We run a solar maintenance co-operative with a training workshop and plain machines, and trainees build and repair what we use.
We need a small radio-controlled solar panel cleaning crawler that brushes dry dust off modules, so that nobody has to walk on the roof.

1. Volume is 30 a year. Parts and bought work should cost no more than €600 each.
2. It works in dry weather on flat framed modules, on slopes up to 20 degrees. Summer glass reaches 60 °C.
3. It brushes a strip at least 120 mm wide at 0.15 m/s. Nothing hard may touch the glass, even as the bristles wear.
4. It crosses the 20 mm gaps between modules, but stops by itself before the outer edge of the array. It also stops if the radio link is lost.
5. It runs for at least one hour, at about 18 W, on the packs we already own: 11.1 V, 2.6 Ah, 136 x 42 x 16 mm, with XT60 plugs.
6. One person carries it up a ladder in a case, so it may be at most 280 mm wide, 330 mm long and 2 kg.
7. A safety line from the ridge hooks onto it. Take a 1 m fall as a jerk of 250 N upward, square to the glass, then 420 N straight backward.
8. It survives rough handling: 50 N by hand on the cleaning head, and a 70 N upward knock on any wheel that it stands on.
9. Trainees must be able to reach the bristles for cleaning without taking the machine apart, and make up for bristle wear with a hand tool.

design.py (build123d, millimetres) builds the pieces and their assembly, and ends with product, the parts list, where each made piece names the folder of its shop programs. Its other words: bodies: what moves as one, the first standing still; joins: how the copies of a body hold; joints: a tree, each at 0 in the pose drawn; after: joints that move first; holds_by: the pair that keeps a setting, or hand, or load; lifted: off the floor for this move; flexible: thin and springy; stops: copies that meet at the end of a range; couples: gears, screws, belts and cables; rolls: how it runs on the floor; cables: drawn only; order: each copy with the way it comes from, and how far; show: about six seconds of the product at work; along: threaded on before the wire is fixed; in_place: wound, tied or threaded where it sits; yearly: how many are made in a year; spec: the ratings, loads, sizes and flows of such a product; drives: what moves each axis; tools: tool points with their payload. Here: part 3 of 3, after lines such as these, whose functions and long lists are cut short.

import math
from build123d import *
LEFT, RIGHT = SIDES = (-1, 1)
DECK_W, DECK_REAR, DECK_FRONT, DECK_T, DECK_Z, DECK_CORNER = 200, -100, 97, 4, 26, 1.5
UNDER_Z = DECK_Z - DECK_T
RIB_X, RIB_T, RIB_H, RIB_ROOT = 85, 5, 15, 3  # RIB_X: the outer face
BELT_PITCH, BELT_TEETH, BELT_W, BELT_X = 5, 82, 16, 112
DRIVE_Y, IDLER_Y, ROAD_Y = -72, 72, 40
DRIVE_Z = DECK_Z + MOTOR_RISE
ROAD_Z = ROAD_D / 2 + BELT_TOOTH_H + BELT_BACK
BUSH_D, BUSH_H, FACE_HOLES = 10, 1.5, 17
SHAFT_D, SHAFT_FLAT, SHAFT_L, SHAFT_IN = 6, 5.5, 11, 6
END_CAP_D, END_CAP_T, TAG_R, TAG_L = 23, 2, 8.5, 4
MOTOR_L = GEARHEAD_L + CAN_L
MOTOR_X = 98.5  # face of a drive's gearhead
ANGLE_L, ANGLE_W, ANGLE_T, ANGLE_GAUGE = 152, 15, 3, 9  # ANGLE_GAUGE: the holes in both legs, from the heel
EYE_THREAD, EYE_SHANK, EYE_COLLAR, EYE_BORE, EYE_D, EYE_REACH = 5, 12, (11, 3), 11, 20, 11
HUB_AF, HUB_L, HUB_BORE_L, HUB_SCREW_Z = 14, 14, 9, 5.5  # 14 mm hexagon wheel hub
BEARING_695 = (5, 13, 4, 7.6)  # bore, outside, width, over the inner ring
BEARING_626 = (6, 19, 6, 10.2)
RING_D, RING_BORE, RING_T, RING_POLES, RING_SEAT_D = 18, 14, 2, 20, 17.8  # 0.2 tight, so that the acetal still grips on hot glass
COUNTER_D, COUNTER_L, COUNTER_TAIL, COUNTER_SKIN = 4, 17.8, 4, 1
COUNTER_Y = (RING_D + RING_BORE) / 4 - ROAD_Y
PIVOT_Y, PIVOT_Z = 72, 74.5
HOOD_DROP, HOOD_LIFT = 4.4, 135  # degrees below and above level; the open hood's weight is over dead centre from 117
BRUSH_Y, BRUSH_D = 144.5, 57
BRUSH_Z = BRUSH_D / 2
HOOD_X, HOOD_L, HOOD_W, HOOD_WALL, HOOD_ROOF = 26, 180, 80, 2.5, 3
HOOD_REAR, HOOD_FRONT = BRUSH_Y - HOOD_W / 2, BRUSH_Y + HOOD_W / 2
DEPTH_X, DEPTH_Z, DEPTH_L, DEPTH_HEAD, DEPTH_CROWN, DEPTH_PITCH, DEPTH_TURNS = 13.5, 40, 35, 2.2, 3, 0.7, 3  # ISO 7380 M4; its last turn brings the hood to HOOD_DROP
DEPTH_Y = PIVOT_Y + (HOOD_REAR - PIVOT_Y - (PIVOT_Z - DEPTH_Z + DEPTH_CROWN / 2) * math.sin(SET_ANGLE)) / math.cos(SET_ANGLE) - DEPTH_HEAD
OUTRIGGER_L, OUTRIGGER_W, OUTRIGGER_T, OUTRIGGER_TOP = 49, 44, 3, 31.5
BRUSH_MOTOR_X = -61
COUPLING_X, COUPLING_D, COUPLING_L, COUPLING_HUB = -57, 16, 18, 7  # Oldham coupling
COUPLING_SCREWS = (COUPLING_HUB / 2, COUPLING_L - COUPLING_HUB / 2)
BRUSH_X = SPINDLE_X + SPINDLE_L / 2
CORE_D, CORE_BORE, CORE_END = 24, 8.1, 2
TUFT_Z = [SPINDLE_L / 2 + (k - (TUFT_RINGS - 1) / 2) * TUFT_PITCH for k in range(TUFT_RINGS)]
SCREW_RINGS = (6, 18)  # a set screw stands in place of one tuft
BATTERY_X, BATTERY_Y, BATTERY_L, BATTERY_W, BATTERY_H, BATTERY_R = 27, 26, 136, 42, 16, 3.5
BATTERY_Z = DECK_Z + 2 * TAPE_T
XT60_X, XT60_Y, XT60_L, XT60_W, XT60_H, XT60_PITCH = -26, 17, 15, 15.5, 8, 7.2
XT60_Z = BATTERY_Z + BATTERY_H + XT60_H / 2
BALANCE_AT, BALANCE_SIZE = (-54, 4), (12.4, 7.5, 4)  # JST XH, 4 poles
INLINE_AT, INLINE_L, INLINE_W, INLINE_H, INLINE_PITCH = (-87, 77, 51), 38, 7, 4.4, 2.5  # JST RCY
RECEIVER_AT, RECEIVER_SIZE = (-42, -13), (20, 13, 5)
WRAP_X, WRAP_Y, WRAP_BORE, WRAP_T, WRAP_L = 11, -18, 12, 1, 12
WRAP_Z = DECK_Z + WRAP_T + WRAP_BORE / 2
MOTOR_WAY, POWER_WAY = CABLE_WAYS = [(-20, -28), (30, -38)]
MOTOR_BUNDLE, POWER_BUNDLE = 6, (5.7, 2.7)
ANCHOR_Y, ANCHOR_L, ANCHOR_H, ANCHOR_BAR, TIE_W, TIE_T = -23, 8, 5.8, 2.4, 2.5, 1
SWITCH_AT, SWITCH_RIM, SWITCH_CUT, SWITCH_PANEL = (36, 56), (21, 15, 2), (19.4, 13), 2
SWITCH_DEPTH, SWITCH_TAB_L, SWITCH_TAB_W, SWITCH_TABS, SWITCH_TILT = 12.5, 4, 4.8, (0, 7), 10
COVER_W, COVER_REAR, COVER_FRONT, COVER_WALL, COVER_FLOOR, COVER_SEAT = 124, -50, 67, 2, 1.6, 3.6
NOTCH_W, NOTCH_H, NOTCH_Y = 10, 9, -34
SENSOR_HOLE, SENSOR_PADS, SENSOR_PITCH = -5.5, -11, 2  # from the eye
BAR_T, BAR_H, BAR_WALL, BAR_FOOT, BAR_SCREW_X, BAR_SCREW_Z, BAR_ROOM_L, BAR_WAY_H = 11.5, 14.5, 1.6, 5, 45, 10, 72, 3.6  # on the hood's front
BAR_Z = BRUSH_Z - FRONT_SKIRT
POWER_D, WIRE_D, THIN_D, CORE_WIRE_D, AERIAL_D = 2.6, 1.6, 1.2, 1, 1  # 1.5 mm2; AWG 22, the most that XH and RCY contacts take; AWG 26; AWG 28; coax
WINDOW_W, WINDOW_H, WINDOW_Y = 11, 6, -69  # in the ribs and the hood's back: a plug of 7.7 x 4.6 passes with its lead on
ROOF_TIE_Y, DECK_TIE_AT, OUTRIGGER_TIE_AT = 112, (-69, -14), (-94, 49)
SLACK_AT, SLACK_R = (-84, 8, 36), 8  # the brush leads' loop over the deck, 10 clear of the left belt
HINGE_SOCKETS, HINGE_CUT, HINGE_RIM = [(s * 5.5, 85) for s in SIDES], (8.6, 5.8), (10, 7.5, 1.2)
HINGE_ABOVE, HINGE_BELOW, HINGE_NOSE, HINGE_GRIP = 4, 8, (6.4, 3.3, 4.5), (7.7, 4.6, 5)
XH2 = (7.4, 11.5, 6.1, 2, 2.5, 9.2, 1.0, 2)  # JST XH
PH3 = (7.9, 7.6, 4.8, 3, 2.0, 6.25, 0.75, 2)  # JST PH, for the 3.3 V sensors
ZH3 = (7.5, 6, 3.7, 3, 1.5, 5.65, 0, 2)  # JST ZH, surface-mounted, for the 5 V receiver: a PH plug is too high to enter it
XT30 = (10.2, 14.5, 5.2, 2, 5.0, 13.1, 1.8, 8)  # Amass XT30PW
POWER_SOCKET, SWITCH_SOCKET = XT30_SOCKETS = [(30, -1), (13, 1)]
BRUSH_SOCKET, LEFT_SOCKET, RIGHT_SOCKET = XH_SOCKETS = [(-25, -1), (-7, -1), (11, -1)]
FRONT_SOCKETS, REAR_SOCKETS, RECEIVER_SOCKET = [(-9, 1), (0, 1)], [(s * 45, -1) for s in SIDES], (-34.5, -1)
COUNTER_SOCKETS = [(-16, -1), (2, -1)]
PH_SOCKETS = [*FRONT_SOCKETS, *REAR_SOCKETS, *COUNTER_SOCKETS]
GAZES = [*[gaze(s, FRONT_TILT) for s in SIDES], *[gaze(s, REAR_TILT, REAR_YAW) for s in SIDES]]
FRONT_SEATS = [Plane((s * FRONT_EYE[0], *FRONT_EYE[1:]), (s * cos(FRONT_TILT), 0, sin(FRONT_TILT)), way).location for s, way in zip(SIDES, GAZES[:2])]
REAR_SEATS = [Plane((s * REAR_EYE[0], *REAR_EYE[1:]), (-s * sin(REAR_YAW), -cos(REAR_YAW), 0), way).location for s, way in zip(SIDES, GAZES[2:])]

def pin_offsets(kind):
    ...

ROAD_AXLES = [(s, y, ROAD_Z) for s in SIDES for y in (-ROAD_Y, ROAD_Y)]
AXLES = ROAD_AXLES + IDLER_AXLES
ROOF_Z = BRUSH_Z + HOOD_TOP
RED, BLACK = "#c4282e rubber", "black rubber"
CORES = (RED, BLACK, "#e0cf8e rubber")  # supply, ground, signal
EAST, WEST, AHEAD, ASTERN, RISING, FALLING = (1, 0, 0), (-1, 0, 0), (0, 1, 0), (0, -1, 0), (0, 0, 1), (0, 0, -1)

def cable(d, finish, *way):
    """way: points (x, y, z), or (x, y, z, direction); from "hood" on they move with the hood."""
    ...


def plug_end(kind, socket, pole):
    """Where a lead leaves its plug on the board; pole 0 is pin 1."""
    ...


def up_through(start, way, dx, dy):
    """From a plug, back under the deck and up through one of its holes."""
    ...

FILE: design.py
def in_wrap(slot, way):
    """Through the wrap, at one of the places of a sunflower pattern."""
    r, angle = 1.14 * math.sqrt(slot + 0.5), math.radians(137.5 * slot)
    return [(WRAP_X + way * end * WRAP_L / 2, WRAP_Y + r * math.cos(angle), WRAP_Z + r * math.sin(angle), (way, 0, 0)) for end in SIDES]


def hank_loop(way, reach, swing, radius, far_z, near_z):
    """One turn of the hank, out of the wrap to that side and back, swung to the rear by so many degrees."""
    c, s = math.cos(math.radians(swing)), math.sin(math.radians(swing))
    x, y = WRAP_X + way * (WRAP_L / 2 + (reach - radius) * c), WRAP_Y - (reach - radius) * s
    return [(x + way * radius * s, y + radius * c, far_z, (way * c, -s, 0)),
            (x + way * radius * c, y - radius * s, (far_z + near_z) / 2, (-way * s, -c, (near_z - far_z) / (2 * radius))),
            (x - way * radius * s, y - radius * c, near_z, (-way * c, s, 0))]


def hanked(k, socket):
    """Motor lead k (0 to 5) from its plug, up through the deck and once round the hank."""
    angle = math.radians(150 - 60 * (k + 1 - 2 * (k % 2)))
    dx, dy = (MOTOR_BUNDLE - WIRE_D) / 2 * math.cos(angle), (MOTOR_BUNDLE - WIRE_D) / 2 * math.sin(angle)
    x, y = MOTOR_WAY
    return [*up_through(plug_end(XH2, socket, k % 2), MOTOR_WAY, dx, dy), (x + dx + 7.5, y + dy + 3, DECK_Z + 9, (1, 0.45, 0)),
            *in_wrap(k, 1), *hank_loop(1, 36 + 2 * k, 20 + 7 * k, 9 + k % 3, 37 - 1.4 * k, 35 - 1.8 * (k % 4)),
            *in_wrap(6 + k, -1), *hank_loop(-1, 61 - 2 * k, 3 * (k % 3), 13 - k % 4, 33 + 1.4 * k, 33 + 1.8 * (k * 2 % 5))]


TAG_X, BRUSH_TAG_X = MOTOR_X - MOTOR_L - TAG_L, BRUSH_MOTOR_X - MOTOR_L - TAG_L
BATTERY_END, INLINE_X, INLINE_Y, INLINE_Z = BATTERY_X - BATTERY_L / 2, *INLINE_AT
SWITCH_TAB_Z = DECK_Z - SWITCH_DEPTH - SWITCH_TAB_L / 2


def power_leads(pole, finish):
    s = 1 - 2 * pole  # 1: the black lead, which lies ahead of the red one
    y, (gx, gy) = XT60_Y + s * XT60_PITCH / 2, POWER_WAY
    plug, *rise = up_through(plug_end(XT30, POWER_SOCKET, pole), POWER_WAY, 1.5 * s, 0)
    return [cable(POWER_D, finish, (BATTERY_END, 25 + 2 * s, BATTERY_Z + 6, WEST), (-53, 25 + 3 * s, BATTERY_Z + 5, WEST), (-63 - s, y + 4, XT60_Z - 7), (-54, y, XT60_Z + 0.5, EAST), (XT60_X - XT60_L, y, XT60_Z, EAST)),
            cable(POWER_D, finish, plug, (gx + 1.5 * s, ANCHOR_Y + TIE_W, *plug[2:]), *rise,
                  (gx - 9, gy - 5 + s, 37 + 1.4 * s, (-1, -0.5, 0)), (2, -50 + 2 * s, 34 - s), (-13 + 1.5 * s, -41 + s, 35), (-5 + 1.5 * s, -24, 41.5), (4 + 1.5 * s, -8, 42), (9 + 1.5 * s, 4, 46.5),
                  (0, y - 0.5, XT60_Z - 1.5, (-1, 0.15, 0)), (XT60_X + XT60_L, y, XT60_Z, WEST))]

def brush_leads(pole, finish):
    """Tied to the deck, with a loop of slack to the inline plug; tied again to the outrigger, and from there to a solder tag."""
    # The plug hangs on the short leads from the outrigger's tie, and swings up with the hood; the loop pays out for it (127 mm needed, 147 free from the deck's tie)
    s = 1 - 2 * pole
    x, tag = INLINE_X + s * INLINE_PITCH / 2, (BRUSH_TAG_X + 1, BRUSH_Y - 1.25 * pole, BRUSH_Z + s * TAG_R)
    on_deck = [(DECK_TIE_AT[0] - end * TIE_W, DECK_TIE_AT[1] + s * WIRE_D / 2, DECK_Z + WIRE_D / 2, WEST) for end in SIDES]
    on_gusset = [(OUTRIGGER_TIE_AT[0] - end * TIE_W, BRUSH_Y - (OUTRIGGER_W + WIRE_D) / 2, OUTRIGGER_TIE_AT[1] - s * WIRE_D / 2, WEST) for end in SIDES]
    bow = [(-106, 121.5, 49), (-112, 127, 49), (-115, 138, 46), (*tag, FALLING)] if s > 0 else [(-107, 124, 53.5), (-113, 132, 54), (BRUSH_TAG_X - 0.5, 139.5, 38), (*tag, (0, 0.4, -1))]
    (u, v, w), r = SLACK_AT, SLACK_R - s * WIRE_D / 2
    loop = [(u - r + 4, -8 + s, w - 4, (-0.6, 0.8, 0.4)), (u - r, v, w + 1, AHEAD), (u, v + r, w, (1, 0, -0.2)), (u + r, v, w - 3, (0, -1, -0.3))]
    return [cable(WIRE_D, finish, *hanked(pole, BRUSH_SOCKET)[:-2], (-56, -13 + s, 33), *on_deck, *loop, (-68, -s, 31.5, (1, 0, 0.1)), (-61 + s, 9, 43, (-0.1, 1, 0.9)),
                  (-74 + s, 29, 47), (x + 3, 46, 49.5), "hood", (x, INLINE_Y - INLINE_L / 2, INLINE_Z, AHEAD)),
            cable(WIRE_D, finish, "hood", (x, INLINE_Y + INLINE_L / 2, INLINE_Z, AHEAD), (x + 1, 114, INLINE_Z - 1 - s, AHEAD), *on_gusset, *bow)]


def drive_leads(pole):
    s = 1 - 2 * pole
    tag_z = DRIVE_Z + s * TAG_R
    return [cable(WIRE_D, RED, *hanked(2 + pole, LEFT_SOCKET), *in_wrap(12 + pole, 1), (38, -25 + s, 30), (48 + s, -41, 28.5), (39 + s, -57 - s, 28), (18, -64 - 2 * s, 27.5), (2, -61 - 2 * s, 28 + pole),
                  (-14, -66 - 3 * s, 29), (-30, DRIVE_Y, (tag_z + 31) / 2), (-TAG_X, DRIVE_Y, tag_z, WEST)),
            cable(WIRE_D, [RED, BLACK][pole], *hanked(4 + pole, RIGHT_SOCKET), *in_wrap(14 + pole, 1), (42, -22 + 2 * s, 36), (54 + 2 * s, -36, 35), (44, -48 - s, 38), (30, -60, (tag_z + 40) / 2, (-0.3, -1, 0.3 * s)),
                  (38, DRIVE_Y, tag_z, EAST), (TAG_X, DRIVE_Y, tag_z, EAST))]


def switch_lead(pole):
    """The battery's whole current runs through the rocker and back."""
    start, tab = plug_end(XT30, SWITCH_SOCKET, pole), SWITCH_AT[0] + SWITCH_TABS[1 - pole]
    if pole:
        return cable(POWER_D, RED, start, (start[0] + 8, 60.5, SWITCH_TAB_Z, EAST), (tab - 0.4, SWITCH_AT[1] + 1, SWITCH_TAB_Z, (1, -0.3, 0)))
    return cable(POWER_D, RED, start, (start[0] + 9, 63.4, SWITCH_TAB_Z + 3, (1, 0, -0.3)), (tab - 10, 63.4, SWITCH_TAB_Z, EAST), (tab, SWITCH_AT[1] + SWITCH_TAB_W / 2, SWITCH_TAB_Z, (1, -1.2, 0)))


def sensor_pad(seat, core):
    return tuple((seat * Pos(SENSOR_PADS, (core - 1) * SENSOR_PITCH, 0)).position)


def in_ribbon(k, core):
    return (3 * k + core - 2.5) * CORE_WIRE_D


def hinge_lead(k, core):
    """From the board, out of the cover's notch, and up into a socket in the deck."""
    start, (x, y) = plug_end(PH3, FRONT_SOCKETS[k], core), HINGE_SOCKETS[k]
    x += pin_offsets(PH3)[core]
    return cable(CORE_WIRE_D, CORES[core], start, *[(in_ribbon(k, core), COVER_FRONT + end, start[2], AHEAD) for end in (-4, 1)], (x, y - 4.5, start[2] - 1, AHEAD), (x, y, DECK_Z - HINGE_BELOW, RISING))


def front_lead(k, core):
    """From its plug in the deck, in a loop of slack across the hinge (80 mm needed, 97 free up to the hood), through the tie and the duct into the sensor bar."""
    (plug_x, y), pad, side = HINGE_SOCKETS[k], sensor_pad(FRONT_SEATS[k], core), SIDES[k]
    x, off = in_ribbon(k, core), CORE_WIRE_D / 2
    roof, wall, low = ROOF_Z - HOOD_ROOF - off, HOOD_FRONT - HOOD_WALL - off, BAR_Z + BAR_WALL + BAR_WAY_H / 2
    return cable(CORE_WIRE_D, CORES[core], (plug_x + pin_offsets(PH3)[core], y, DECK_Z + HINGE_ABOVE + HINGE_GRIP[2], RISING),
                 (x, y - 4, 56, RISING), (x, y, 60, AHEAD), (x, y + 4, 56, FALLING), (x, y + 6, 35, FALLING), (x, y + 10, 31, AHEAD),
                 "hood", (x, y + 14, 35, RISING), (x, y + 14, roof - 5, RISING), (x, y + 19, roof, AHEAD), (x, BRUSH_Y, roof, AHEAD), (x, wall - 6, roof, AHEAD), (x, wall, roof - 6, FALLING),
                 (x, wall, low + 6, FALLING), (x, HOOD_FRONT + 1, low + 2, AHEAD), (x + side * (pad[1] - HOOD_FRONT - 1), pad[1], low + 1, (side, 0, 0)), (pad[0] - side * 8, pad[1], low, (side, 0, 0)), (*pad, (side, 0, -0.3)))


def rear_lead(k, core):
    """Out of the cover's side, round the wheel's nut and the anchor bar's end, and through the window in the rib."""
    start, side = plug_end(PH3, REAR_SOCKETS[k], core), SIDES[k]
    pad, out, z = sensor_pad(REAR_SEATS[k], core), (side, 0, 0), start[2] - side * (core - 1) * CORE_WIRE_D
    y, inner, outer = NOTCH_Y - 2.5, side * (COVER_W / 2 + 4.5), side * (ANGLE_L / 2 + 2)
    return cable(CORE_WIRE_D, CORES[core], start, (start[0], y + 8, z, ASTERN), (start[0] + side * 8, y, z, out), (inner - side * 4, y, z, out), (inner, y - 4, z, ASTERN), (inner + side * 6, y - 12, z, out),
                 (outer, y - 18, z, ASTERN), (outer, WINDOW_Y + 2.5, z, ASTERN), (outer + side * 4.5, WINDOW_Y - 2, z, out), (side * (RIB_X + 0.5), WINDOW_Y - 2, z, out), (*pad, (side, 0, 0.6)))


def counter_lead(k, core):
    """Under the other leads, along the cover's floor, and out of its side."""
    start, side = plug_end(PH3, COUNTER_SOCKETS[k], core), SIDES[k]
    y, low, out = COUNTER_Y - side * (core - 1) * CORE_WIRE_D, UNDER_Z - RIB_H + COVER_FLOOR + 2, (side, 0, 0)
    return cable(CORE_WIRE_D, CORES[core], start, (start[0], start[1] - 10, low, ASTERN), (start[0], y + 6, low, ASTERN), (start[0] + side * 6, y, low, out), (side * 49, y, low, out),
                 (side * (COVER_W / 2 - 3), y, ROAD_Z, out), (side * (RIB_X - RIB_T - COUNTER_TAIL), y, ROAD_Z, out))


def receiver_lead(core):
    angle = math.radians(-60 + 120 * core)
    dx, dy = 0.75 * math.cos(angle), 0.75 * math.sin(angle)
    return cable(CORE_WIRE_D, CORES[core], *up_through(plug_end(ZH3, RECEIVER_SOCKET, core), MOTOR_WAY, dx, dy), (-13 + dx, -25 + 2 * dy, 32), *in_wrap(16 + core, 1),
                 *hank_loop(1, 34 - 2 * core, 56 - 10 * core, 6, 36 + 1.5 * core, 34 + 1.5 * core), *in_wrap(19 + core, -1),
                 (RECEIVER_X + RECEIVER_SIZE[0] / 2, RECEIVER_Y - 3 + pin_offsets(ZH3)[core], DECK_Z + 3, WEST))


def aerial(root, knee, tip):
    """Coax, then its bared end."""
    sleeve = tuple(Vector(tip) + (Vector(knee) - Vector(tip)).normalized() * 14)
    return [cable(AERIAL_D, BLACK, root, (*knee, tuple(Vector(tip) - Vector(knee))), sleeve), cable(AERIAL_D, "light grey rubber", sleeve, tip)]


RECEIVER_X, RECEIVER_Y = RECEIVER_AT

# Supply and signals
#   BAT   11.1 V: battery with its protection board, XT60 pair, 1.5 mm2 leads, right deck hole, tie, XT30 socket J1, 7 A fuse F1 in clips.
#   VM    11.1 V, 6.5 A at most: BAT behind the sealed 10 A rocker, XT30 socket J5, 1.5 mm2 pair. The rocker is the stop: its contact breaks the supply of everything.
#   +5V   5 V, 0.12 A: regulator U1 on VM; feeds the receiver and U3.
#   +3V3  3.3 V, 0.1 A: regulator U3; feeds the controller U2, the tilt sensor U4, the edge sensors and the track counters.
#   Right drive   H-bridge Q1 to Q4 with a dead time of 0.15 us in each leg, 2 A at stall, resettable fuse F2, socket J2, AWG 22 pair through the left deck hole and the hank. It brakes by shorting.
#   Left drive    H-bridge Q5 to Q8, F3, socket J3, the same way.
#   Brush         H-bridge Q9 to Q12, F4, socket J4, AWG 22 pair, inline plug beside the hinge. It sweeps forward, and runs back only to free a jam; at rest U2 grounds both leads.
#   Edge sensors  J7 and J8 (front, by way of the two hinge sockets), J9 and J10 (rear), three AWG 28 cores each, to U2's timer inputs. They time their own light pulses, so daylight
#                 can't pass for glass; no echo, a long one or a dead lead is an edge. Each comes with its lead and plug, and every way passes the plug or is open at one side.
#   Counters      J11 (left) and J12 (right), three AWG 28 cores each, to U2's pins 18 and 19: a count for each 3.5 mm of belt. By them U2 holds the speed and measures how far
#                 the glass has been gone; a track that is driven and gives no count for 0.15 s stops the crawler.
#   Receiver      J6, the only ZH socket and the only one with 5 V, three AWG 28 cores through the left deck hole, to U2's serial input; U2 stops the drives on a lost link,
#                 at 3.3 V a cell, or where U4 reads more than 20 degrees.
cables = [
    *power_leads(0, BLACK), *power_leads(1, RED), *brush_leads(0, RED), *brush_leads(1, BLACK), *drive_leads(0), *drive_leads(1),
    switch_lead(0), switch_lead(1), *[lead(k, core) for lead in (hinge_lead, front_lead, rear_lead, counter_lead) for k in range(2) for core in range(3)],
    *[receiver_lead(core) for core in range(3)],
    *[cable(THIN_D, RED, (BATTERY_END, 12 + 1.6 * k, BATTERY_Z + 4.5 + 2 * k, WEST), (-55, 19 + k, 34 + 2.2 * k), (-65 - k, 18 + k, 32 + 1.6 * k),
            (BALANCE_AT[0] - 3.75 + 2.5 * k - 2, 13, 28.5), (BALANCE_AT[0] - 3.75 + 2.5 * k, BALANCE_AT[1] + BALANCE_SIZE[1] / 2, DECK_Z + 2, ASTERN)) for k in range(4)],
    *aerial((RECEIVER_X + RECEIVER_SIZE[0] / 2, RECEIVER_Y + 4, DECK_Z + 3, EAST), (-28, -6, 38), (-66, 13, 80)),
    *aerial((RECEIVER_X - RECEIVER_SIZE[0] / 2, RECEIVER_Y + 4, DECK_Z + 3, WEST), (-70, 2, 37), (-78, 22, 62)),
]


# ---------------------------------------------------------------- product

def n(name, *numbers):
    return [f"{name}-{k}" for k in numbers]


def first(name, count):
    return n(name, *range(1, count + 1))


def put(copies, way=RISING, travel=30):
    return {"put": copies, "from": list(way), "travel": travel}


def printed(folder, finish, material="ASA"):
    return {"folder": folder, "material": material, "finish": finish}


def tapped(d, pitch, start, end):
    return {"male": False, "d": d, "pitch": pitch, "from": list(start), "to": list(end)}


def gear_motor(name, rating):
    unit = f"gear motor 27 mm, 370 can, spur gearbox, 12 V, {rating}, suppressed by a varistor ring and 10 nF from each terminal to the can"
    return {name: {"bought": unit, "material": "zinc steel", "finish": "chrome", "grams": 92, "threads": [tapped(3, 0.5, (0, s * FACE_HOLES / 2, 0), (0, s * FACE_HOLES / 2, -5)) for s in SIDES]},
            f"{name} end cap": {"bought": unit, "material": "pa66", "finish": "#dcdcdc plastic", "grams": 3},
            f"{name} shaft": {"bought": unit, "material": "stainless steel 420", "finish": "steel", "grams": 4}}


def connector(name, unit, finish, grams):
    return {f"{name} {part}": {"bought": unit, "material": "pa66", "finish": finish, "grams": grams} for part in ("socket", "plug")}


def sealed_bearing(name, number, sizes):
    bore, outside, width, _ = sizes
    unit = f"ball bearing {number}-2RS, {bore} x {outside} x {width}, sealed and greased for life"
    return {f"{name} bearing {ring} ring": {"bought": unit, "material": "steel", "finish": "steel"} for ring in ("inner", "outer")}


def bearing(k):
    return [f"Wheel bearing inner ring-{k}", f"Wheel bearing outer ring-{k}"]


def cap_steps(k, way):
    back = tuple(-v for v in way)
    return [{"group": f"cap {k}", "steps": [{"put": n("Clamp cap", k)}, put(n("Clamp pad", 2 * k - 1, 2 * k), back)]}, put([f"@cap {k}"], way, 40), put(n("Clamp screw", 2 * k - 1, 2 * k), way)]


def saddle_steps(k):
    pair = 2 * k - 1, 2 * k
    return [put(n("Clamp saddle", k)), put(n("Clamp insert", *pair)), put(n("Foot screw", *pair) + n("Anchor screw", *pair)), put(n("Foot nut", *pair), FALLING)]


def drive_steps(k, side):
    out = side, 0, 0
    return [{"group": f"drive {k}", "steps": [{"put": [f"Drive motor-{k}", f"Drive motor end cap-{k}", f"Drive motor shaft-{k}"]}, put(n("Drive hub", k), out), put(n("Hub set screw", k), (0, 0, -side))]},
            put([f"@drive {k}"], RISING, 40), *cap_steps(k, RISING), put(n("Drive pulley", k), out)]


def axle_steps(k, side, wheel, bolt, *ring):
    out, back = (side, 0, 0), (-side, 0, 0)
    return [{"group": f"axle {k}", "steps": [{"put": [wheel]}, put(bearing(2 * k - 1), back), *[put([copy], back) for copy in ring], put(n("Axle spacer", k), out), put(bearing(2 * k), out),
                                             put(n("Axle shim", k), out), put([bolt], out, 55), put(n("Axle collar", k), back, 40)]},
            put([f"@axle {k}"], out, 50)]


def bracket_steps(k, side):
    return [{"group": f"bracket {k}", "steps": [{"put": n("Idler bracket", k)}, put(n("Bracket insert", k)), put(n("Jack insert", k), AHEAD), put(n("Idler nut", k), (-side, 0, 0))]},
            put([f"@bracket {k}"]), put(n("Jack screw", k), AHEAD), put(n("Bracket washer", k), FALLING), put(n("Bracket screw", k), FALLING)]


def sensor_steps(k):
    """A rear sensor's plug goes through the rib's window first."""
    out = [round(v, 4) for v in GAZES[k - 1]]
    return [put(n("Edge sensor", k), out, 15), put(n("Sensor screw", k), out, 15)]


def brush_bearing(k):
    return [f"Brush bearing inner ring-{k}", f"Brush bearing outer ring-{k}"]


def road_steps(k, side):
    ring = n("Magnet ring", (k + 1) // 2) if k % 2 else []
    return [*axle_steps(k, side, f"Road wheel-{k}", f"Wheel bolt-{k}", *ring), put(n("Wheel washer", k), (-side, 0, 0), 15), put(n("Wheel nut", k), (-side, 0, 0), 12), put(n("Wheel cap", k), (side, 0, 0))]


WHITE, OLIVE, GREY, SOOT = "#f1f2f2 plastic", "#4c554a plastic", "#b9bcc6 plastic", "#1b1c22 plastic"
ALUMINIUM, ACETAL = "aluminium 6061-T6", "acetal (POM)"
WHEELS = ["left rear wheel", "left front wheel", "right rear wheel", "right front wheel", "left idler", "right idler"]
WHEEL_COPIES = [*first("Road wheel", 4), *first("Idler", 2)]
DRIVES, FLANGES = ["left drive", "right drive"], ["Olive flange-1", "Grey flange-1"]
TRACK_RPM, BRUSH_RPM, MOTOR_VOLTS, BATTERY_VOLTS = 90, 300, 12, 11.1
DEGREES_PER_RPM = 6 * BATTERY_VOLTS / MOTOR_VOLTS

# It travels at 0.15 m/s, pulls 45 N, weighs 15.3 N and works on slopes to 20 degrees. The brush always sweeps forward, and the dust lip shuts the gap behind it,
# so that the dust is driven ahead of the lane and off the module's edge. The head weighs 4.5 N and rests on the depth screw, which is set for 2.5 N on the brush.
# The brush's drag, 0.39 of that or 0.03 N m, only presses the hood harder onto the screw: at twice the drag, or stalled, the wheels carry the same.
# On a roof it works nose down and backs up its lane, on a safety line from the ridge to the eye under its tail, which lies in the middle and clear of all that moves.
# By the counters it holds 0.15 m/s ahead and 0.08 astern. When an echo is lost it slows to 0.08, and it brakes after 25 mm counted, which bridges the 20 mm between modules.
# With a count, a reading and the braking on 20 degrees that is 34 mm; the nearest edges of the spots lie 39 ahead of the brush and 46 behind the rear wheels.
# It is for dry weather: motors and plugs lie open, and the board's bay is drained and vented from below, not sealed.

product = {
    "name": "Solar panel cleaning crawler",
    "yearly": 30,
    "pieces": {
        "Deck": printed("deck", WHITE, "PETG"),
        "Wheel beam": printed("wheel_beam", "#dfe1ea plastic"),
        "Belly cover": printed("belly_cover", WHITE),
        "Clamp saddle": printed("clamp_saddle", SOOT, "PA12"),
        "Clamp cap": printed("clamp_cap", SOOT, "PA12"),
        "Drive pulley": printed("drive_pulley", OLIVE),
        "Olive flange": printed("pulley_flange", OLIVE),
        "Grey flange": printed("pulley_flange", GREY),
        "Post": printed("post", OLIVE),
        "Fork": printed("fork", OLIVE),
        "Hood": printed("hood", WHITE),
        "Motor end": printed("motor_end", OLIVE),
        "Bearing end": printed("bearing_end", OLIVE),
        "Outrigger": printed("outrigger", OLIVE),
        "Road wheel": {"folder": "road_wheel", "material": ACETAL, "finish": GREY},
        "Wheel cap": {"folder": "wheel_cap", "material": ACETAL, "finish": GREY},
        "Idler": {"folder": "idler", "material": ACETAL, "finish": GREY},
        "Idler bracket": printed("idler_bracket", "#c9ccd6 plastic", "PA12"),
        "Sensor bar": printed("sensor_bar", WHITE, "PA12"),
        "Lead duct": printed("lead_duct", WHITE, "PA12"),
        "Anchor bar": {"folder": "anchor_bar", "material": ALUMINIUM, "finish": "aluminium"},
        "Axle collar": {"folder": "axle_collar", "material": ALUMINIUM, "finish": "aluminium"},
        "Axle spacer": {"folder": "axle_spacer", "material": ALUMINIUM, "finish": "aluminium"},
        "Pivot sleeve": {"folder": "pivot_sleeve", "material": "stainless steel 303", "finish": "stainless steel"},
        "Brush shaft": {"folder": "brush_shaft", "material": ALUMINIUM, "finish": "aluminium"},
        "Motor seal": {"folder": "motor_seal", "material": "foam", "finish": "light grey rubber"},
        "Power seal": {"folder": "power_seal", "material": "foam", "finish": "light grey rubber"},
        "Control board": {"folder": "control_board", "material": "FR4", "finish": "green"},

        **gear_motor("Drive motor", f"65 to 1, {TRACK_RPM} rpm, 0.4 N m, 0.7 A"),
        **gear_motor("Brush motor", f"{BRUSH_RPM} rpm, 0.12 N m, 0.7 A"),
        "Drive hub": {"bought": "hexagon wheel hub, 14 across flats, 14 long, for a 6 mm D shaft, aluminium", "material": ALUMINIUM, "finish": "aluminium", "grams": 5.5,
                      "threads": [tapped(3, 0.5, (0, 0, HUB_L), (0, 0, HUB_BORE_L)), tapped(3, 0.5, (HUB_AF / 2, 0, HUB_SCREW_Z), (SHAFT_D / 2, 0, HUB_SCREW_Z))]},
        "Coupling": {"bought": "Oldham coupling 16 x 18, bores 6 and 6, set screws, 0.7 N m", "material": ALUMINIUM, "finish": "aluminium", "grams": 7,
                     "threads": [tapped(3, 0.5, (COUPLING_D / 2, 0, z), (SHAFT_D / 2, 0, z)) for z in COUPLING_SCREWS]},
        "Track belt": {"bought": "timing belt T5, 16 wide, endless, 410 long, 82 teeth, with rubber tread Shore A40", "material": "rubber", "finish": "#3b3c40 rubber", "grams": 24},
        "Brush": {"bought": "roller brush 57 x 136, staggered tufts of soft 0.2 mm nylon on a polypropylene core, bore 8", "material": "PA6", "finish": "#ececec plastic", "grams": 59,
                  "threads": [tapped(3, 0.5, (CORE_D / 2, 0, TUFT_Z[k]), (CORE_BORE / 2, 0, TUFT_Z[k])) for k in SCREW_RINGS]},
        "Dust lip": {"bought": "strip brush seal, 140 long, soft nylon in an aluminium holder", "material": "PA6", "finish": SOOT, "grams": 6},
        "Line eye": {"bought": "forged lifting eye M5 x 12, bore 11, stainless A2, 60 kg", "material": "stainless steel 304", "finish": "stainless steel", "grams": 10,
                     "threads": [{"male": True, "d": EYE_THREAD, "pitch": 0.8, "from": [0, 0, 0], "to": [0, 0, -EYE_SHANK]}]},
        "Magnet ring": {"bought": f"encoder magnet ring 18 x 14 x 2, bonded neodymium, {RING_POLES} poles on its face", "material": "neodymium", "finish": SOOT, "grams": 1.2},
        "Track counter": {"bought": "Hall latch speed sensor, potted barrel 4 mm with screw lug, push-pull output, 3.3 V 3 mA, with lead", "material": "pa66", "finish": SOOT, "grams": 1},
        **sealed_bearing("Wheel", 695, BEARING_695),
        "Clamp pad": {"bought": "self-adhesive EPDM strip 4 x 1.5, Shore A60, cut to length", "material": "rubber EPDM", "finish": BLACK, "grams": 0.2},
        "Axle shim": {"bought": "bearing shim 5 x 7 x 0.5, stainless", "material": "stainless steel 304", "finish": "stainless steel", "grams": 0.07},
        **sealed_bearing("Brush", 626, BEARING_626),
        "Battery": {"bought": "lithium polymer battery pack 3S, 11.1 V, 2.6 Ah, 10 A, with protection board and thermistor", "material": "lithium polymer", "finish": "#d9dcea plastic", "grams": 200},
        **{name: {"bought": "XT60 connector pair, 30 A", "material": "pa66", "finish": "#f2b84b plastic", "grams": 4} for name in ("Battery plug", "Harness plug")},
        "Balance plug": {"bought": "JST XH plug, 4 poles", "material": "pa66", "finish": WHITE, "grams": 0.4},
        "Inline plug": {"bought": "JST RCY connector pair, 2 poles, 3 A", "material": "pa66", "finish": "#d83a3a plastic", "grams": 1.2},
        **connector("Power", "XT30PW connector pair, 15 A", "#f2b84b plastic", 1.2),
        **connector("XH", "JST XH connector pair, side entry, 2 poles, 3 A", WHITE, 0.3),
        **connector("PH", "JST PH connector pair, side entry, 3 poles, 2 A", WHITE, 0.2),
        **connector("ZH", "JST ZH connector pair, side entry, surface-mounted, 3 poles, 1 A", WHITE, 0.15),
        **connector("Hinge", "JST PAL wire-to-wire connector pair, panel lock, 3 poles, 3 A", WHITE, 0.3),
        "Receiver": {"bought": "radio receiver module 2.4 GHz, 5 V 30 mA, serial output, two aerials", "material": "FR4", "finish": SOOT, "grams": 3},
        "Edge sensor": {"bought": "time-of-flight distance sensor module, 940 nm, 10 to 500 mm, cone 15 degrees, 50 readings a second, pulse-width output, 3.3 V 20 mA", "material": "FR4", "finish": SOOT, "grams": 0.5},
        **{name: {"bought": "sealed rectangular rocker switch 21 x 15, IP65, solder lugs, 1-pole, 10 A at 14 V DC", "material": "pa66", "finish": finish, "grams": grams}
           for name, finish, grams in (("Main switch", SOOT, 3), ("Main switch rocker", "red plastic", 1))},
        **{f"{name} tie": {"bought": "cable tie 2.5 x 100, nylon, 80 N", "material": "pa66", "finish": finish, "grams": 0.3, "flexible": True}
           for name, finish in (("Cable", WHITE), ("Deck", WHITE), ("Hinge", SOOT), ("Outrigger", SOOT))},
        "Cable wrap": {"bought": "self-adhesive cable wrap, 12 wide, nylon", "material": "pa66", "finish": "#eadfe2 plastic", "grams": 0.7},
        **{name: {"bought": "self-adhesive hook-and-loop tape 100 x 30", "material": "fabric", "finish": "white fabric", "grams": 1.2} for name in ("Hook tape", "Loop tape")},

        **{name: {"bought": size, "finish": "stainless steel"} for size, names in {
            "ISO7045 M3x6": ["Board screw"],
            "ISO7045 M3x10": ["Post screw", "Shelf screw", "Lip screw"],
            "ISO7045 M3x12": ["Clamp screw", "Foot screw", "Outrigger screw", "Bar screw"],
            "ISO7045 M3x16": ["Fork screw", "Anchor screw"],
            "ISO4762 M4x60": ["Pivot bolt"],
            "ISO7380 M3x8": ["Hub screw"],
            "ISO7380 M3x16": ["Jack screw"],
            "ISO7380 M4x20": ["Bracket screw"],
            "ISO7380 M4x35": ["Depth screw"],
            "ISO7380 M5x25": ["Idler bolt"],
            "ISO7380 M5x45": ["Wheel bolt"],
            "ISO10642 M3x8": ["Roof screw", "Cover screw"],
            "TAPPING 2.2x6.5": ["Sensor screw", "Counter screw"],
            "TAPPING 2.2x9.5": ["Wall screw"],
            "ISO4026 M3x4": ["Hub set screw", "Coupling set screw"],
            "ISO4026 M3x8": ["Brush set screw"],
            "ISO10511 M3": ["Foot nut", "Anchor nut", "Fork nut", "Outrigger nut", "Shelf nut", "Bar nut", "Lip nut"],
            "ISO10511 M4": ["Pivot nut", "Depth nut"],
            "ISO7040 M5": ["Wheel nut", "Eye nut"],
            "ISO4032 M5": ["Idler nut"],
            "ISO7089 M4": ["Pivot washer", "Bracket washer"],
            "ISO7089 M5": ["Wheel washer"]}.items() for name in names},
        "Board insert": {"bought": "INSERT M3x4"},
        "Bracket insert": {"bought": "INSERT M4x6"},
        **{f"{name} insert": {"bought": "INSERT M3x5"} for name in ("Clamp", "Post", "Roof", "Cover", "Jack")},
    },
    "bodies": {
        "chassis": ["Deck-1"],
        **{name: [f"{piece}-{k}" for piece in ("Drive pulley", "Drive motor shaft", "Drive hub", "Hub set screw", "Hub screw")] + [FLANGES[k - 1]] for k, name in enumerate(DRIVES, 1)},
        **{name: [WHEEL_COPIES[k - 1], *n("Wheel bearing outer ring", 2 * k - 1, 2 * k), *(n("Wheel cap", k) if k <= 4 else []), *(n("Magnet ring", (k + 1) // 2) if k in (1, 3) else [])]
           for k, name in enumerate(WHEELS, 1)},
        "hood": ["Hood-1", "Fork-1", "Pivot sleeve-1", "Pivot bolt-1", *first("Pivot washer", 2), "Pivot nut-1", "Motor end-1", "Bearing end-1", "Outrigger-1", "Brush motor-1", "Brush motor end cap-1",
                 "Clamp saddle-3", "Clamp cap-3", *n("Clamp pad", 5, 6), *n("Clamp insert", 5, 6), *n("Clamp screw", 5, 6), "Sensor bar-1", "Lead duct-1", "Dust lip-1", "Hinge tie-1", "Outrigger tie-1", "Inline plug-1",
                 *[copy for name in ("Brush bearing outer ring", "Edge sensor", "Sensor screw") for copy in first(name, 2)],
                 *[copy for name in ("Roof insert", "Roof screw", "Wall screw") for copy in first(name, 4)],
                 *[copy for name in ("Fork", "Outrigger", "Shelf", "Bar", "Lip") for copy in first(f"{name} screw", 2) + first(f"{name} nut", 2)]],
        "brush": ["Brush-1", "Brush shaft-1", "Coupling-1", "Brush motor shaft-1", *first("Brush bearing inner ring", 2), *first("Coupling set screw", 2), *first("Brush set screw", 2)],
        "rocker": ["Main switch rocker-1"],
        "depth screw": ["Depth screw-1"],
    },
    "joins": [
        *[[f"Wheel bearing outer ring-{k}", WHEEL_COPIES[(k - 1) // 2], "press"] for k in range(1, 13)],
        *[[f"Wheel cap-{k}", f"Road wheel-{k}", "press"] for k in range(1, 5)],
        *[[f"Magnet ring-{k}", f"Road wheel-{2 * k - 1}", "press"] for k in (1, 2)],
        *[[copy, "Brush shaft-1", "press"] for copy in first("Brush bearing inner ring", 2)],
        # The knurled inserts are melted in with a hot tip, not pressed cold
        *[[f"Clamp insert-{k}", f"Clamp saddle-{(k + 1) // 2}", "press"] for k in range(1, 7)],
        *[[copy, "Post-1", "press"] for copy in first("Post insert", 4)],
        *[[copy, "Deck-1", "press"] for copy in first("Board insert", 4) + first("Cover insert", 4)],
        *[[f"{name} insert-{k}", f"Idler bracket-{k}", "press"] for name in ("Bracket", "Jack") for k in (1, 2)],
        *[[f"Roof insert-{k}", "Motor end-1" if k < 3 else "Bearing end-1", "press"] for k in range(1, 5)],
        *[[copy, "Control board-1", "solder"] for copy in [*first("Power socket", 2), *first("XH socket", 3), *first("PH socket", len(PH_SOCKETS)), "ZH socket-1"]],
        *[[f"Clamp pad-{k}", f"Clamp cap-{(k + 1) // 2}", "glue"] for k in range(1, 7)],
        *[[copy, "Deck-1", "snap"] for copy in ["Main switch-1", *first("Hinge socket", 2)]], ["Motor seal-1", "Deck-1", "press"], ["Power seal-1", "Deck-1", "press"],
        ["Cable tie-1", "Deck-1", "tie"], ["Deck tie-1", "Deck-1", "tie"], ["Hinge tie-1", "Hood-1", "tie"], ["Outrigger tie-1", "Outrigger-1", "tie"],
        *[[copy, "Deck-1", "glue"] for copy in ("Receiver-1", "Cable wrap-1", "Hook tape-1")],
        ["Loop tape-1", "Battery-1", "glue"],
        # The plugs lie loose on their leads, which keep them there
        ["Battery plug-1", "Battery-1", "rests"], ["Harness plug-1", "Battery-1", "rests"], ["Balance plug-1", "Deck-1", "rests"],
    ],
    "joints": [
        *[{"name": name, "type": "hinge", "on": "chassis", "moves": name, "at": [s * MOTOR_X, DRIVE_Y, DRIVE_Z], "axis": WEST} for name, s in zip(DRIVES, SIDES)],
        *[{"name": name, "type": "hinge", "on": "chassis", "moves": name, "at": [s * BELT_X, y, z], "axis": WEST} for name, (s, y, z) in zip(WHEELS, AXLES)],
        # At work the hood rests on the depth screw and is free to rise; folded back it lies on its stop, past dead centre. As the bristles wear, the screw is turned in
        {"name": "hood", "type": "hinge", "on": "chassis", "moves": "hood", "at": [0, PIVOT_Y, PIVOT_Z], "axis": EAST, "range": [-HOOD_DROP, HOOD_LIFT], "holds_by": "hand", "lifted": True,
         "after": {"depth screw": 360 * DEPTH_TURNS}},
        {"name": "depth screw", "type": "screw", "on": "chassis", "moves": "depth screw", "at": [DEPTH_X, DEPTH_Y, DEPTH_Z], "axis": ASTERN, "pitch": DEPTH_PITCH, "range": [0, 360 * DEPTH_TURNS]},
        # The brush turns against the wheels: at the glass its tufts run ahead
        {"name": "brush", "type": "hinge", "on": "hood", "moves": "brush", "at": [BRUSH_MOTOR_X, BRUSH_Y, BRUSH_Z], "axis": EAST},
        {"name": "main switch", "type": "hinge", "on": "chassis", "moves": "rocker", "at": [*SWITCH_AT, DECK_Z + SWITCH_RIM[2] / 2], "axis": ASTERN, "range": [0, 2 * SWITCH_TILT]},
    ],
    "stops": [{"joint": "hood", "at": at, "between": ["Fork-1", "Post-1"]} for at in (-HOOD_DROP, HOOD_LIFT)],
    "couples": [{"follows": name, "drive": DRIVES[s > 0], "between": [copy, f"Drive pulley-{1 + (s > 0)}"], "belt": f"Track belt-{1 + (s > 0)}"} for name, copy, (s, _, _) in zip(WHEELS, WHEEL_COPIES, AXLES)],
    "rolls": {"along": AHEAD, "wheels": [[name, copy] for name, copy in zip(WHEELS[:4], WHEEL_COPIES)], "driven_by": WHEELS[0]},
    "drives": [*[{"joint": name, "by": [f"Drive motor-{k}", f"Drive motor shaft-{k}"], "rated": 0.4, "peak": 1.0, "speed": round(TRACK_RPM * DEGREES_PER_RPM)} for k, name in enumerate(DRIVES, 1)],
               {"joint": "brush", "by": ["Brush motor-1", "Brush motor shaft-1"], "rated": 0.12, "peak": 0.35, "speed": round(BRUSH_RPM * DEGREES_PER_RPM)}],
    "tools": [{"on": "Brush-1", "at": [BRUSH_X, BRUSH_Y, BRUSH_Z], "payload_kg": 0}],
    "cables": cables,
    "order": [
        {"put": ["Deck-1"]},
        put(first("Board insert", 4) + first("Cover insert", 4), FALLING),
        {"group": "post", "steps": [{"put": ["Post-1"]}, put(first("Post insert", 4), FALLING), put(["Depth nut-1"], EAST), put(["Depth screw-1"], AHEAD)]},
        put(["@post"]), put(first("Post screw", 4), FALLING),
        put(n("Wheel beam", 1), WEST), put(n("Wheel beam", 2), EAST),
        *[step for k, (s, _, _) in enumerate(ROAD_AXLES, 1) for step in road_steps(k, s)],
        *[put(n(name, k), (-s, 0, 0), 25) for k, s in enumerate(SIDES, 1) for name in ("Track counter", "Counter screw")],
        *[step for k, s in enumerate(SIDES, 1) for step in sensor_steps(2 + k) + bracket_steps(k, s) + saddle_steps(k)],
        {"group": "anchor", "steps": [{"put": ["Anchor bar-1"]}, put(["Line eye-1"], ASTERN), put(["Eye nut-1"], AHEAD)]},
        put(["@anchor"], FALLING), put(first("Anchor nut", 4), FALLING),
        *[step for k, s in enumerate(SIDES, 1) for step in axle_steps(4 + k, s, f"Idler-{k}", f"Idler bolt-{k}") + drive_steps(k, s)],
        {"put": first("Track belt", 2), "in_place": "wound"},  # endless: slipped over the open pulleys, then tensioned by the jack screws
        *[step for k, s in enumerate(SIDES, 1) for step in (put([FLANGES[k - 1]], (s, 0, 0)), put(n("Hub screw", k), (s, 0, 0)))],
        put(["Main switch-1", "Main switch rocker-1"]), put(["Receiver-1", "Cable wrap-1"]),
        put(first("Hinge socket", 2)),  # each with its lead to the board, whose plug goes down through the cut-out first
        # Only the sockets are soldered here; the plugs go in along the board once it is screwed down
        {"group": "board", "steps": [{"put": ["Control board-1"]},
                                     *[put([f"{name} socket-{k}", f"{name} plug-{k}"], FALLING) for name, count in (("Power", 2), ("XH", 3), ("PH", len(PH_SOCKETS)), ("ZH", 1)) for k in range(1, count + 1)]]},
        put(["@board"], FALLING), put(first("Board screw", 4), FALLING),
        {"put": ["Cable tie-1", "Deck tie-1"], "in_place": "tied"}, put(["Motor seal-1", "Power seal-1"]),
        put(["Belly cover-1"], FALLING), put(first("Cover screw", 4), FALLING),
        {"group": "head", "steps": [
            {"put": ["Hood-1"]}, put(["Fork-1"]), put(first("Fork screw", 2)),
            {"group": "eyes", "steps": [{"put": ["Sensor bar-1"]}, *sensor_steps(1), *sensor_steps(2)]},
            # The front sensors' plugs go out through the window in the hood's back; their cores are laid along the roof, tied, and covered
            {"put": ["Hinge tie-1"], "in_place": "tied"}, put(["Lead duct-1"], FALLING, 55), put(first("Fork nut", 2), FALLING, 60),
            put(["@eyes"], AHEAD), put(first("Bar screw", 2), AHEAD), put(first("Bar nut", 2), ASTERN, 15),
            put(["Dust lip-1"], FALLING), put(first("Lip screw", 2), ASTERN), put(first("Lip nut", 2), AHEAD, 15),
            {"group": "brush drive", "steps": [
                {"put": ["Outrigger-1"]}, put(["Clamp saddle-3"], FALLING), put(n("Clamp insert", 5, 6), FALLING), put(first("Shelf screw", 2), FALLING), put(first("Shelf nut", 2)),
                put(["Brush motor-1", "Brush motor end cap-1", "Brush motor shaft-1"], FALLING), *cap_steps(3, FALLING),
                put(["Coupling-1"], EAST), put(n("Coupling set screw", 1), FALLING), {"put": ["Outrigger tie-1"], "in_place": "tied"}]},
            {"group": "motor end", "steps": [{"put": ["Motor end-1"]}, put(n("Roof insert", 1, 2)), put(["@brush drive"], WEST, 40),
                                             put(first("Outrigger screw", 2), WEST, 60), put(first("Outrigger nut", 2), EAST, 40)]},
            put(["@motor end"], WEST, 40), put(n("Roof screw", 1, 2)), put(n("Wall screw", 1), ASTERN), put(n("Wall screw", 2), AHEAD),
            {"group": "roller", "steps": [{"put": ["Brush shaft-1"]}, put(["Brush-1"], EAST, 170), put(first("Brush set screw", 2), FALLING), put(brush_bearing(1), WEST), put(brush_bearing(2), EAST)]},
            put(["@roller"], EAST, 180), put(n("Coupling set screw", 2), FALLING),
            {"group": "bearing end", "steps": [{"put": ["Bearing end-1"]}, put(n("Roof insert", 3, 4))]},
            put(["@bearing end"], EAST), put(n("Roof screw", 3, 4)), put(n("Wall screw", 3), ASTERN), put(n("Wall screw", 4), AHEAD)]},
        put(["@head"], AHEAD, 60), put(["Pivot sleeve-1"], WEST, 55), put(["Pivot washer-1"], WEST), put(["Pivot bolt-1"], WEST, 70), put(["Pivot washer-2"], EAST), put(["Pivot nut-1"], EAST),
        *[{"put": [copy], "path": [[0, 0, 6], [-45, 0, 0], [0, 0, 60]]} for copy in n("Hinge plug", 2, 1)],  # from the left, under the fork
        put(["Hook tape-1", "Loop tape-1"]), put(["Battery-1"]), put(["Battery plug-1", "Harness plug-1"]), put(["Balance plug-1", "Inline plug-1"]),
    ],
    "show": [
        {"move": {"brush": 720}, "seconds": 0.5, "steady": True},
        {"move": {"left drive": 1080, "right drive": 1080, "brush": 4320}, "seconds": 2, "steady": True},
        {"move": {"left drive": 0, "right drive": 0, "brush": 7920}, "seconds": 2, "steady": True},
        {"move": {"hood": HOOD_LIFT}, "seconds": 1},
        {"move": {"hood": 0}, "seconds": 1},
    ],
    "spec": {"loads": [{"joint": "hood", "newtons": 50}, {"on": "Road wheel-2", "newtons": 70, "way": [0, 0, 1]},
                       {"on": "Line eye-1", "newtons": 250, "way": RISING}, {"on": "Line eye-1", "newtons": 420, "way": ASTERN}],
             "size": [246, 296, 85], "grams": 1600, "volts": BATTERY_VOLTS, "watts": 18, "run_hours": 1},
}
